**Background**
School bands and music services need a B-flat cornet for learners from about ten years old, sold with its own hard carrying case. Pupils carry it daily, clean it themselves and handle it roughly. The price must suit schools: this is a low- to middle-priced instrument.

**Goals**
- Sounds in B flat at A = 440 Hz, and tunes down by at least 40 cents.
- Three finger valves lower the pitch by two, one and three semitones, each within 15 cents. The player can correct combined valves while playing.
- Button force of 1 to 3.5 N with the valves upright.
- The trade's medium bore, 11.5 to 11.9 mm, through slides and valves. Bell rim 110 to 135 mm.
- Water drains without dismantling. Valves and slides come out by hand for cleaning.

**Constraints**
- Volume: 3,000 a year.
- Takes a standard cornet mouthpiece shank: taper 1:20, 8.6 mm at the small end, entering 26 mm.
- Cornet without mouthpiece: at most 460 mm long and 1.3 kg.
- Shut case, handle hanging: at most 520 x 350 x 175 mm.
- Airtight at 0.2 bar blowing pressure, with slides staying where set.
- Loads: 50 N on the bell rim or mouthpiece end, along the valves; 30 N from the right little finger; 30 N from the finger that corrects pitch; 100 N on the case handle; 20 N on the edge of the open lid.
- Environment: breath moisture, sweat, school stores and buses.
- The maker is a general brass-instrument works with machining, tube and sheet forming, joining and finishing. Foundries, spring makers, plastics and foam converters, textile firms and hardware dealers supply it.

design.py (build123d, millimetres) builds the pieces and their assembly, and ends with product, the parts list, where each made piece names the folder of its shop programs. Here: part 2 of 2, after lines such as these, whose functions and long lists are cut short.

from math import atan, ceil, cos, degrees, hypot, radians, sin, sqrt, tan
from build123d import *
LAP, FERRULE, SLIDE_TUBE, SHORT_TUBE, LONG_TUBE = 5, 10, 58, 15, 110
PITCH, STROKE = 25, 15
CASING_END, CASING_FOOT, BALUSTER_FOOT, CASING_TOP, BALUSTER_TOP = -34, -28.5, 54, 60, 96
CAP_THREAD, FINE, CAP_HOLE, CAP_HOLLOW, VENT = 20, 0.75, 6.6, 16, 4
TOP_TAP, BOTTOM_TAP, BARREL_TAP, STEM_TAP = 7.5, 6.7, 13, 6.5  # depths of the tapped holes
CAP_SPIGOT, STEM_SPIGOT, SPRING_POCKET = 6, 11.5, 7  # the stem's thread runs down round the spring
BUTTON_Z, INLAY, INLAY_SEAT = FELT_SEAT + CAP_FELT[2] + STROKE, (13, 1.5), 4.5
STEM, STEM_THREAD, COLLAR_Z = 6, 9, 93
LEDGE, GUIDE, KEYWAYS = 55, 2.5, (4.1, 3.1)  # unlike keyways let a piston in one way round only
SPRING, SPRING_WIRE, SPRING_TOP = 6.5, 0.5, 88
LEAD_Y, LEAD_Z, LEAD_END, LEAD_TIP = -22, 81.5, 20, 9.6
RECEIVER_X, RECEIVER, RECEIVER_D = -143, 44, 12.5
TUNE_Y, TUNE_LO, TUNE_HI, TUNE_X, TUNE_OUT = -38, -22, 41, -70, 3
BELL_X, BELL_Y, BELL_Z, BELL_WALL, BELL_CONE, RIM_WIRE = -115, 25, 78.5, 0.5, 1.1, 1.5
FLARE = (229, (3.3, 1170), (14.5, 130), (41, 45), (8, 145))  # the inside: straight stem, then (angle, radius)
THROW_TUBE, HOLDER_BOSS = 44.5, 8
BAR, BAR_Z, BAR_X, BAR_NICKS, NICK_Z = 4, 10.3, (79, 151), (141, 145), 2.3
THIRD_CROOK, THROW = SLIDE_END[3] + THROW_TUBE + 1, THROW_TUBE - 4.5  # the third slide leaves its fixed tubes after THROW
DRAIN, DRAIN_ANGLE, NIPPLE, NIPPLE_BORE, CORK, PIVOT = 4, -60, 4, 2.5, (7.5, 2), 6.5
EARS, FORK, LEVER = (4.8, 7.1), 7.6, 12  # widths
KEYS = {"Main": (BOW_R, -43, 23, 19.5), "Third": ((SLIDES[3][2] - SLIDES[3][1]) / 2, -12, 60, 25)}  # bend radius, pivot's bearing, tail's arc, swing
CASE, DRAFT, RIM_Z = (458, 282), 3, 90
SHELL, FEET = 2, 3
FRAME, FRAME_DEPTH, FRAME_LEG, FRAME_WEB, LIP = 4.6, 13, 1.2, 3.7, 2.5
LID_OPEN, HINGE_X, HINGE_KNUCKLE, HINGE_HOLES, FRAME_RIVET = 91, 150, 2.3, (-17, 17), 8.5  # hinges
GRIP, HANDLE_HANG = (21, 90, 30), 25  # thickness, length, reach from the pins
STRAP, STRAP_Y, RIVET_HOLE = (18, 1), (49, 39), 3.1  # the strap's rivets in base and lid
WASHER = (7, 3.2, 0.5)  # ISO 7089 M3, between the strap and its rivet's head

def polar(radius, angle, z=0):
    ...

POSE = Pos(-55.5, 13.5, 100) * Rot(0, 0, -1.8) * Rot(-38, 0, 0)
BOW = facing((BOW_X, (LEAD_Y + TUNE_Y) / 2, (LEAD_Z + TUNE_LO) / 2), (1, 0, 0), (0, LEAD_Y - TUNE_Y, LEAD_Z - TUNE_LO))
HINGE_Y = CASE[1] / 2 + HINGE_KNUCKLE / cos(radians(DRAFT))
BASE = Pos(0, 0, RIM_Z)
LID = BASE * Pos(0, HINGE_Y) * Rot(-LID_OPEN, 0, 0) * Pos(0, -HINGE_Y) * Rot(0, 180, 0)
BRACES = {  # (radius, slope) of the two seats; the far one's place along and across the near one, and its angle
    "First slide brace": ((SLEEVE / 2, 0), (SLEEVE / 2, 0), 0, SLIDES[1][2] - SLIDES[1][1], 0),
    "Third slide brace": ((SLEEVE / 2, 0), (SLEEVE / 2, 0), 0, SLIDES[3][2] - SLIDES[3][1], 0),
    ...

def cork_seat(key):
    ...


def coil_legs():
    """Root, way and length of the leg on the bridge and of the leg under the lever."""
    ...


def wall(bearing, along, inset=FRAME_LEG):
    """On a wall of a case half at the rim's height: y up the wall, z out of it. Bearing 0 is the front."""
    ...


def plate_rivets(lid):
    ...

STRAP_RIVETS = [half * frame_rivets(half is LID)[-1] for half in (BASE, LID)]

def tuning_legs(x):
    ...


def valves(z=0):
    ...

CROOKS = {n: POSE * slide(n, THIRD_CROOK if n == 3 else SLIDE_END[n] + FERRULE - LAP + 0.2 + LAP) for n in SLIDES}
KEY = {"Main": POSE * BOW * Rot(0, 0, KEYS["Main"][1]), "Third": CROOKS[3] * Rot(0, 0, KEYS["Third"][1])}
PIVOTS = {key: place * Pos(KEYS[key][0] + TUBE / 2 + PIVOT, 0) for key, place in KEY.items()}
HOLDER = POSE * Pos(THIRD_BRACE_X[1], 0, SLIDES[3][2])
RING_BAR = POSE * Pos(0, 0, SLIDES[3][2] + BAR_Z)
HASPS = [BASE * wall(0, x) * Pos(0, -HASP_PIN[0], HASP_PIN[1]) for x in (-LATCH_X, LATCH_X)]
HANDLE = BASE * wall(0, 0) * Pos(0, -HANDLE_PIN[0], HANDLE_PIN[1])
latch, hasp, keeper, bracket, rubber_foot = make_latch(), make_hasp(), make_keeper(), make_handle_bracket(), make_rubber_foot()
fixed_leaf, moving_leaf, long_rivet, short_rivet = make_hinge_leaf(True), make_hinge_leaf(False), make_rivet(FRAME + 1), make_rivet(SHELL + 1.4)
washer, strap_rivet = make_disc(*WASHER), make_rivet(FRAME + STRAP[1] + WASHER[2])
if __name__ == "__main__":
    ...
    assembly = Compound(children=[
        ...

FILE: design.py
        *[place * Pos(0, 0, -FRAME - STRAP[1] - WASHER[2]) * washer for place in STRAP_RIVETS],  # Strap washer
        *[half * place * Pos(0, 0, 1) * short_rivet for half in (BASE, LID) for place in plate_rivets(half is LID)],  # Plate rivet
        *[Pos(x, y, FEET) * rubber_foot for x in (-190, 190) for y in (-102, 102)],  # Foot
    ])

    def at(place, *point):
        return tuple((place * Pos(*point or (0, 0, 0))).position)

    def way(place, *direction):
        return tuple((place * Pos(*direction)).position - place.position)

    def copies(name, *numbers):
        return [f"{name}-{n}" for n in numbers]

    def made(material, finish, *names, **more):
        return {name: {"folder": name.lower().replace(" ", "_"), "material": material, "finish": finish, **more} for name in names}

    def bought(unit, finish, material, *names, **more):
        return {name: {"bought": unit, "finish": finish, "material": material, **more} for name in names}

    def thread(male, d, pitch, start, end):
        return {"male": male, "d": d, "pitch": pitch, "from": [0, 0, start], "to": [0, 0, end]}

    def put(place, direction, travel, *names):
        return {"put": list(names), "from": way(place, *direction), "travel": travel}

    def group(name, first, *steps):
        return {"group": name, "steps": [{"put": [first]}, *steps]}

    def joined(how, *chains):
        return [[a, b, how] for chain in chains for a, b in zip(chain, chain[1:])]

    X, Y, Z, BACK, NEAR, DOWN, WORLD = (1, 0, 0), (0, 1, 0), (0, 0, 1), (-1, 0, 0), (0, -1, 0), (0, 0, -1), Location()
    NTH, BRASS, SILVER = {1: "First", 2: "Second", 3: "Third"}, "polished brass", "nickel"
    SLIDE_PARTS = {1: (copies("Crook half", 1, 2), copies("Ferrule", 1, 2), copies("Slide tube", 1, 2)),
                   2: (copies("Crook half", 3, 4), copies("Ferrule", 3, 4), copies("Short slide tube", 1, 2))}
    DRAIN_HALVES, KEY_N = ["Near drain crook half-1", "Far drain crook half-1"], {"Main": 1, "Third": 2}
    RIVETS = {"Base leaf": copies("Frame rivet", 1, 2, 3, 4), "Lid leaf": copies("Frame rivet", 5, 6, 7, 8)}

    product = {
        "name": "B-flat cornet in its case",
        "yearly": 3000,
        "pieces": {
            **made("brass C360", BRASS, "First casing", "Second casing", "Third casing", threads=[thread(True, CAP_THREAD, FINE, CASING_END, CASING_FOOT - 1.2)]),
            **made("brass C360", BRASS, "Baluster", threads=[thread(False, CAP_THREAD, FINE, BALUSTER_TOP, BALUSTER_TOP - TOP_TAP)]),
            **made("brass C360", BRASS, "Top cap", threads=[thread(True, CAP_THREAD, FINE, BALUSTER_TOP - CAP_SPIGOT, BALUSTER_TOP - 1.2)]),
            **made("brass C360", BRASS, "Bottom cap", threads=[thread(False, CAP_THREAD, FINE, CASING_FOOT, CASING_FOOT - BOTTOM_TAP)]),
            **made("brass C360", BRASS, "Spring barrel", threads=[thread(False, STEM_THREAD, FINE, COLLAR_Z, COLLAR_Z - BARREL_TAP)]),
            **made("nickel silver", SILVER, "Stem", threads=[thread(True, STEM_THREAD, FINE, COLLAR_Z - STEM_SPIGOT, COLLAR_Z - 1.2), thread(False, 3, 0.5, BUTTON_Z, BUTTON_Z - STEM_TAP)]),
            **made("brass C360", BRASS, "Button", threads=[thread(True, 3, 0.5, -5, -1.2)]),
            **made("brass C360", BRASS, "Thumbscrew", threads=[thread(True, 3, 0.5, 0, 6.2)]),
            **made("brass CC754S", BRASS, "Bar holder", threads=[thread(False, 3, 0.5, BAR_Z + HOLDER_BOSS, BAR_Z + 2.4)]),
            **made("brass C360", BRASS, "Spacer", "Top spacer", "Knob", "Nipple"),
            **made("brass C260", BRASS, "Knuckle", "First outer tube", "Second outer tube", "Third outer tube", "Throw tube", "Slide tube", "Short slide tube", "Long slide tube", "Crook half",
                   "Near drain crook half", "Far drain crook half", "Leadpipe", "Front bow", "Finger hook", "Tuning crook", "Entry bend", "Rear bow", "Rim wire"),
            **made("brass C260", BRASS, "Bell", set=True),
            **made("brass CC754S", BRASS, *BRACES, "Main bridge", "Third bridge"),
            **made("brass CC754S", SILVER, "Main lever", "Third lever"),
            **made("nickel silver", SILVER, "First piston", "Second piston", "Third piston", "Receiver", "Ferrule", "Tuning tube", "Ring bar", "Finger ring"),
            **made("stainless steel 304", "stainless steel", "Valve spring"),
            **made("stainless spring steel 301", "stainless steel", "Key spring", flexible=True),
            **made("acetal (POM)", "white plastic", "Guide"),
            **made("acetate", "#efe9dc plastic", "Inlay"),
            **made("felt", "#c42f4b felt", "Stem felt", "Cap felt"),
            **made("cork", "cork", "Cork"),
            **made("ABS", "#6f7379 plastic", "Base shell", "Lid shell"),
            **made("ABS", "black plastic", "Mouthpiece socket"),
            **made("aluminium 6061-T4", "aluminium", "Base frame", "Lid frame"),
            **made("foam", "dark grey foam", "Cradle", "Lid pad"),
            **made("fabric", "#0d0f13 fabric", "Cradle plush", "Lid plush", "Hinge flap", "Strap"),
            **bought("water key screw M2 x 12, plain shank, slotted", SILVER, "stainless steel", "Key screw", grams=0.4, threads=[thread(True, 2, 0.4, -LEVER, (-FORK - LEVER) / 2)]),
            **bought("case hinge 50 x 26 x 1, riveted", SILVER, "steel", "Base leaf", "Lid leaf", grams=8),
            **bought("case draw latch 38 wide, nickel plated", SILVER, "steel", "Latch", "Hasp", grams=14),
            **bought("keeper for case draw latch 38 wide, nickel plated", SILVER, "steel", "Keeper", grams=7),
            **bought("case handle 120 with brackets", SILVER, "steel", "Handle bracket", grams=9),
            **bought("case handle 120 with brackets", "#23272e plastic", "PP", "Handle", grams=45),
            **bought("RIVET 3x5.6", SILVER, "steel", "Frame rivet"),
            **bought("RIVET 3x6.1", SILVER, "steel", "Strap rivet"),
            "Strap washer": {"bought": "ISO7089 M3"},
            **bought("RIVET 3x3.4", SILVER, "steel", "Plate rivet"),  # drawn for the thickest formed wall
            "Foot": {"bought": "FOOT 12x3"},
        },
        "bodies": {
            "case": ["Base shell-1"],
            "lid": ["Lid shell-1", "Lid frame-1", "Lid pad-1", "Lid plush-1", *copies("Lid leaf", 1, 2), *copies("Keeper", 1, 2), *RIVETS["Lid leaf"], *copies("Plate rivet", *range(9, 13)),
                    "Strap rivet-2", "Strap washer-2"],
            "left hasp": ["Hasp-1"], "right hasp": ["Hasp-2"], "handle": ["Handle-1"],
            "cornet": [*(f"{NTH[n]} casing-1" for n in NTH), *(f"{name}-{n}" for name in ("Baluster", "Guide", "Valve spring", "Top cap", "Cap felt", "Bottom cap") for n in NTH),
                       *(f"{name}-{n}" for name in ("Top spacer", "Knuckle", "First outer tube", "Second outer tube", "Third outer tube", "Long slide tube", "Tuning tube", "Tuning brace") for n in (1, 2)),
                       *copies("Spacer", 1, 2, 3, 4), *(f"{name}-1" for name in BRACES if name != "Tuning brace"),
                       *(f"{name}-1" for name in ("Receiver", "Leadpipe", "Front bow", "Finger hook", "Entry bend", "Rear bow", "Bell", "Rim wire",
                                                  "Nipple", "Main bridge", "Key spring"))],
            **{f"valve {n}": [f"{NTH[n]} piston-1", *(f"{name}-{n}" for name in ("Spring barrel", "Stem", "Stem felt", "Button", "Inlay"))] for n in NTH},
            "tuning slide": ["Tuning crook-1", *copies("Ferrule", 5, 6), *copies("Slide tube", 3, 4)],
            "slide 1": sum(SLIDE_PARTS[1], []),
            "slide 2": sum(SLIDE_PARTS[2], ["Knob-1"]),
            "slide 3": [*DRAIN_HALVES, *copies("Throw tube", 1, 2), "Third slide brace-2", "Bar holder-1", "Nipple-2", "Third bridge-1", "Key spring-2"],
            "thumbscrew": ["Thumbscrew-1"],
            "ring": ["Ring bar-1", "Finger ring-1"],
            **{f"{key} key": [f"{key} lever-1", f"Cork-{n}", f"Key screw-{n}"] for key, n in KEY_N.items()},
        },

        "joins": [
            *joined("solder", *((f"{NTH[n]} casing-1", f"Baluster-{n}") for n in NTH), *((f"{NTH[n]} piston-1", f"Spring barrel-{n}") for n in NTH),
                    ("First casing-1", "Knuckle-1", "Second casing-1", "Knuckle-2", "Third casing-1"),
                    *(("First casing-1", f"Spacer-{k}", "Second casing-1", f"Spacer-{k + 2}", "Third casing-1") for k in (1, 2)),
                    ("Baluster-1", "Top spacer-1", "Baluster-2", "Top spacer-2", "Baluster-3"),
                    *((f"{NTH[n]} outer tube-1", f"{NTH[n]} casing-1", f"{NTH[n]} outer tube-2") for n in NTH),
                    ("First outer tube-1", "First slide brace-1", "First outer tube-2"),
                    ("Long slide tube-1", "Third outer tube-1", "Third slide brace-1", "Third outer tube-2", "Long slide tube-2"),
                    ("Receiver-1", "Leadpipe-1", "Front bow-1", "Tuning tube-2", "Tuning brace-2", "First casing-1", "Tuning brace-1", "Tuning tube-1", "Entry bend-1", "Third casing-1"),
                    ("Baluster-2", "Leadpipe brace-1", "Leadpipe-1", "Cross brace-1", "Bell-1", "Rear bow-1", "First casing-1"),
                    ("Baluster-1", "Rear bell brace-1", "Bell-1", "Front bell brace-1", "Baluster-3"), ("Rim wire-1", "Bell-1"),
                    ("Finger hook-1", "Front bow-1", "Nipple-1"), ("Main bridge-1", "Front bow-1"),
                    ("Slide tube-3", "Ferrule-5", "Tuning crook-1", "Ferrule-6", "Slide tube-4"),
                    *(chain for halves, ferrules, tubes in SLIDE_PARTS.values() for chain in (halves, *zip(ferrules, tubes), *((ferrules[0], half, ferrules[1]) for half in halves))),
                    ("Crook half-3", "Knob-1", "Crook half-4"), DRAIN_HALVES,
                    *((DRAIN_HALVES[0], name, DRAIN_HALVES[1]) for name in ("Throw tube-1", "Throw tube-2", "Nipple-2", "Third bridge-1")),
                    ("Throw tube-1", "Third slide brace-2", "Throw tube-2", "Bar holder-1"), ("Ring bar-1", "Finger ring-1")),
            *joined("stake", ("Strap rivet-1", "Base frame-1"), ("Strap rivet-2", "Lid frame-1")),
            *joined("sew", ("Cradle plush-1", "Hinge flap-1")), *joined("glue", ("Hinge flap-1", "Lid plush-1")),
            *joined("glue", *((f"Inlay-{n}", f"Button-{n}") for n in NTH), *((f"Cap felt-{n}", f"Top cap-{n}") for n in NTH), *((f"Cork-{n}", f"{key} lever-1") for key, n in KEY_N.items()),
                    ("Base frame-1", "Base shell-1", "Cradle-1", "Cradle plush-1", "Mouthpiece socket-1"), ("Lid frame-1", "Lid shell-1", "Lid pad-1", "Lid plush-1"),
                    *((foot_copy, "Base shell-1") for foot_copy in copies("Foot", 1, 2, 3, 4))),
        ],
        "joints": [
            {"name": "lift", "type": "slide", "on": "case", "moves": "cornet", "at": at(POSE), "axis": (0, -1, 1), "range": [0, 350], "loose": True},
            *({"name": f"valve {n}", "type": "slide", "on": "cornet", "moves": f"valve {n}", "at": at(valves()[n - 1]), "axis": way(POSE, *DOWN), "range": [0, STROKE]} for n in NTH),
            # The hand only sets the four slides: the drag of grease in their close fit keeps them there
            {"name": "tuning", "type": "slide", "on": "cornet", "moves": "tuning slide", "at": at(tuning_legs(TUNE_X)[0]), "axis": way(POSE, *BACK), "range": [-TUNE_OUT, SLIDE_TUBE - LAP],
             "comes_out": True, "holds_by": "hand"},
            *({"name": f"slide {n}", "type": "slide", "on": "cornet", "moves": f"slide {n}", "at": at(CROOKS[n]), "axis": way(CROOKS[n], *X), "range": [0, travel], "comes_out": True, "holds_by": "hand"}
              for n, travel in ((1, SLIDE_TUBE - LAP), (2, SHORT_TUBE - LAP), (3, THROW))),
            {"name": "thumbscrew", "type": "screw", "on": "slide 3", "moves": "thumbscrew", "at": at(HOLDER), "axis": way(POSE, *Z), "pitch": 0.5, "range": [0, 13 * 360], "comes_out": True},
            # Backward, the bar leaves the holder
            {"name": "ring", "type": "slide", "on": "slide 3", "moves": "ring", "at": at(RING_BAR), "axis": way(POSE, *BACK), "range": [-17, 31], "after": {"thumbscrew": 360}, "comes_out": True,
             "holds_by": ["Thumbscrew-1", "Ring bar-1"]},
            *({"name": f"{key} key", "type": "hinge", "on": on, "moves": f"{key} key", "at": at(PIVOTS[key]), "axis": way(PIVOTS[key], *Z), "range": [0, KEYS[key][3]]}
              for key, on in (("Main", "cornet"), ("Third", "slide 3"))),
            {"name": "lid", "type": "hinge", "on": "case", "moves": "lid", "at": (0, HINGE_Y, RIM_Z), "axis": X, "range": [0, LID_OPEN]},
            # An open hasp hangs free; shut over its keeper, the latch's toggle holds it past centre
            *({"name": name, "type": "hinge", "on": "case", "moves": name, "at": at(place), "axis": BACK, "range": [0, 180 - DRAFT], "holds_by": "hand"} for name, place in zip(("left hasp", "right hasp"), HASPS)),
            {"name": "handle", "type": "hinge", "on": "case", "moves": "handle", "at": at(HANDLE), "axis": BACK, "range": [6 - HANDLE_HANG, 170 - HANDLE_HANG], "holds_by": "hand"},
        ],
        "stops": [
            *({"joint": f"valve {n}", "at": end, "between": [f"{a}-{n}", f"{b}-{n}"]} for n in NTH for end, a, b in ((0, "Stem felt", "Top cap"), (STROKE, "Button", "Cap felt"))),
            {"joint": "tuning", "at": -TUNE_OUT, "between": ["Ferrule-5", "Tuning tube-1"]},
            *({"joint": f"slide {n}", "at": 0, "between": [name, f"{NTH[n]} outer tube-1"]} for n, name in zip(NTH, ("Ferrule-1", "Ferrule-3", "Throw tube-1"))),
            *({"joint": f"{key} key", "at": end, "between": pair} for key, tube in (("Main", "Front bow-1"), ("Third", DRAIN_HALVES[0]))
              for end, pair in ((0, [f"Cork-{KEY_N[key]}", f"Nipple-{KEY_N[key]}"]), (KEYS[key][3], [f"{key} lever-1", tube]))),
            {"joint": "lid", "at": LID_OPEN, "between": ["Lid frame-1", "Base frame-1"]},
        ],
        "slings": [["Strap-1", "case", "lid"], ["Hinge flap-1", "case", "lid"]],
        "springs": [
            *({"copy": f"Valve spring-{n}", "from": ["cornet", at(valves(LEDGE + GUIDE)[n - 1])], "to": [f"valve {n}", at(valves(SPRING_TOP)[n - 1])]} for n in NTH),
            *({"copy": f"Key spring-{KEY_N[key]}", **{end: [body, at(PIVOTS[key], root + heading * length)] for end, body, (root, heading, length) in zip(("from", "to"), (on, f"{key} key"), coil_legs())}}
              for key, on in (("Main", "cornet"), ("Third", "slide 3"))),
        ],
        "order": [
            group("cornet", "Second casing-1",
                  put(POSE, BACK, 15, "Knuckle-1", *copies("Spacer", 1, 2)), put(POSE, X, 15, "Knuckle-2", *copies("Spacer", 3, 4)),
                  put(POSE, BACK, 15, "First casing-1"), put(POSE, X, 15, "Third casing-1"),
                  put(POSE, Z, 15, "Baluster-2"), put(POSE, BACK, 15, "Top spacer-1"), put(POSE, X, 15, "Top spacer-2"), put(POSE, Z, 50, "Baluster-1", "Baluster-3"),
                  *(put(CROOKS[n], X, 20, *copies(f"{NTH[n]} outer tube", 1, 2)) for n in NTH),
                  put(POSE, BACK, 50, "First slide brace-1"), put(POSE, X, 30, "Third slide brace-1"), put(POSE, X, 80, *copies("Long slide tube", 1, 2)),
                  put(POSE, NEAR, 20, *copies("Tuning brace", 1, 2), "Leadpipe brace-1"), put(POSE, Y, 20, "Rear bell brace-1", "Front bell brace-1"),
                  group("entry", "Entry bend-1", put(POSE, BACK, 15, "Tuning tube-1")), put(POSE, NEAR, 40, "@entry"),
                  group("lead", "Front bow-1", put(POSE, BACK, 15, "Leadpipe-1", "Tuning tube-2"), put(POSE, BACK, 30, "Receiver-1"), put(POSE * BOW, polar(1, 35), 20, "Finger hook-1"),
                        put(POSE * BOW, polar(1, DRAIN_ANGLE), 10, "Nipple-1"), put(KEY["Main"], X, 15, "Main bridge-1")),
                  put(POSE, NEAR, 50, "@lead"), put(POSE, Y, 50, "Cross brace-1"),
                  group("bell", "Rim wire-1", put(POSE, X, 400, "Bell-1"), put(POSE, BACK, 15, "Rear bow-1")), put(POSE, Y, 60, "@bell"),
                  *(step for n in NTH for step in (
                      group(f"piston {n}", f"{NTH[n]} piston-1", put(POSE, Z, 15, f"Spring barrel-{n}"), put(POSE, NEAR, 20, f"Guide-{n}"), put(POSE, Z, 45, f"Valve spring-{n}"),
                            put(POSE, Z, 15, f"Stem-{n}"), put(POSE, Z, 25, f"Stem felt-{n}")),
                      put(POSE, Z, 125, f"@piston {n}"))),
                  *(put(POSE, Z, 30, *copies(name, *NTH)) for name in ("Top cap", "Cap felt", "Button", "Inlay")), put(POSE, DOWN, 15, *copies("Bottom cap", *NTH)),
                  *(step for n, (halves, ferrules, tubes) in SLIDE_PARTS.items() for step in (
                      group(f"slide {n}", halves[0], put(CROOKS[n], DOWN, 10, halves[1]), put(CROOKS[n], BACK, 10, *ferrules), put(CROOKS[n], BACK, 10, *tubes),
                            *[put(CROOKS[n], X, 10, "Knob-1")] * (n == 2)),
                      put(CROOKS[n], X, 60, f"@slide {n}"))),
                  group("slide 3", DRAIN_HALVES[0], put(CROOKS[3], DOWN, 10, DRAIN_HALVES[1]), put(POSE, BACK, 10, *copies("Throw tube", 1, 2)), put(POSE, BACK, 40, "Third slide brace-2"),
                        put(POSE, Z, 15, "Bar holder-1"), put(CROOKS[3], polar(1, DRAIN_ANGLE), 10, "Nipple-2"), put(KEY["Third"], X, 15, "Third bridge-1"),
                        group("ring", "Ring bar-1", put(POSE, Z, 10, "Finger ring-1")), put(POSE, BACK, 90, "@ring"), put(POSE, Z, 15, "Thumbscrew-1")),
                  put(POSE, X, 50, "@slide 3"),
                  group("tuning slide", "Tuning crook-1", put(POSE, X, 10, *copies("Ferrule", 5, 6)), put(POSE, X, 10, *copies("Slide tube", 3, 4))), put(POSE, BACK, 60, "@tuning slide"),
                  *(step for key, n in KEY_N.items() for step in (
                      put(KEY[key], X, 15, f"Key spring-{n}"), group(f"{key} key", f"{key} lever-1", put(KEY[key], cork_seat(key).z_dir, 4, f"Cork-{n}")),
                      put(KEY[key], X, 20, f"@{key} key"), put(KEY[key], Z, 15, f"Key screw-{n}")))),
            {"put": ["Base shell-1"]}, put(WORLD, DOWN, 10, *copies("Foot", 1, 2, 3, 4)), put(WORLD, Z, 20, "Base frame-1"),
            put(BASE * wall(0, 0), Z, 20, *copies("Latch", 1, 2), *copies("Hasp", 1, 2), *copies("Handle bracket", 1, 2), "Handle-1"), put(BASE * wall(0, 0), Z, 15, *copies("Plate rivet", *range(1, 9))),
            put(BASE * wall(180, 0), Z, 20, *copies("Base leaf", 1, 2), *copies("Lid leaf", 1, 2)), put(BASE * wall(180, 0), Z, 15, *RIVETS["Base leaf"]),
            group("lid", "Lid shell-1", put(LID, Z, 20, "Lid frame-1"), put(LID * wall(0, 0), Z, 20, *copies("Keeper", 1, 2)), put(LID * wall(0, 0), Z, 15, *copies("Plate rivet", *range(9, 13)))),
            put(WORLD, Z, 30, "@lid"), put(LID * wall(180, 0), Z, 15, *RIVETS["Lid leaf"]),
            put(WORLD, BACK, 20, "Strap-1"), put(WORLD, BACK, 10, *copies("Strap washer", 1, 2)), put(WORLD, X, 15, *copies("Strap rivet", 1, 2)),
            put(LID, Z, 70, "Lid pad-1"), put(LID, Z, 70, "Lid plush-1"),
            group("cradle", "Cradle-1", group("cover", "Cradle plush-1", put(WORLD, Z, 20, "Hinge flap-1")), put(WORLD, Z, 85, "@cover"), put(WORLD, Z, 35, "Mouthpiece socket-1")),
            put(WORLD, Z, 100, "@cradle"), put(WORLD, (0, -1, 1), 200, "@cornet"),
        ],
        "spec": {
            "size": [CASE[0], None, None],
            "work": [{"drive": f"valve {n}", "by": "finger", "out": f"valve {n}", "travel": STROKE} for n in NTH],
            "loads": [{"on": name, "newtons": force, "way": way(POSE, *direction)}
                      for name, force, direction in (("Finger hook-1", 30, BACK), ("Finger ring-1", 30, X), ("Receiver-1", 50, DOWN), ("Bell-1", 50, DOWN))],
            "flows": [{"of": "air", "bar": 0.2, "in": at(POSE, RECEIVER_X + 5, LEAD_Y, LEAD_Z), "out": at(POSE, BELL_X + FLARE[0], BELL_Y, BELL_Z),
                       "open": {f"valve {n}": down for n in NTH}, "bore": 8} for down in (0, STROKE)],
        },
        "show": [
            *({"move": {f"valve {n}": STROKE * (n in down) for n in NTH}, "seconds": 0.5} for down in ((1,), (2,), (1, 2), (2, 3), (1, 3))),
            {"move": {"slide 3": 25}, "seconds": 0.6}, {"move": {"slide 3": 0, "valve 1": 0, "valve 3": 0}, "seconds": 0.6},
            {"move": {"tuning": 15, **{f"{key} key": KEYS[key][3] for key in KEYS}}, "seconds": 1}, {"move": {"tuning": 0, **{f"{key} key": 0 for key in KEYS}}, "seconds": 1},
        ],
    }
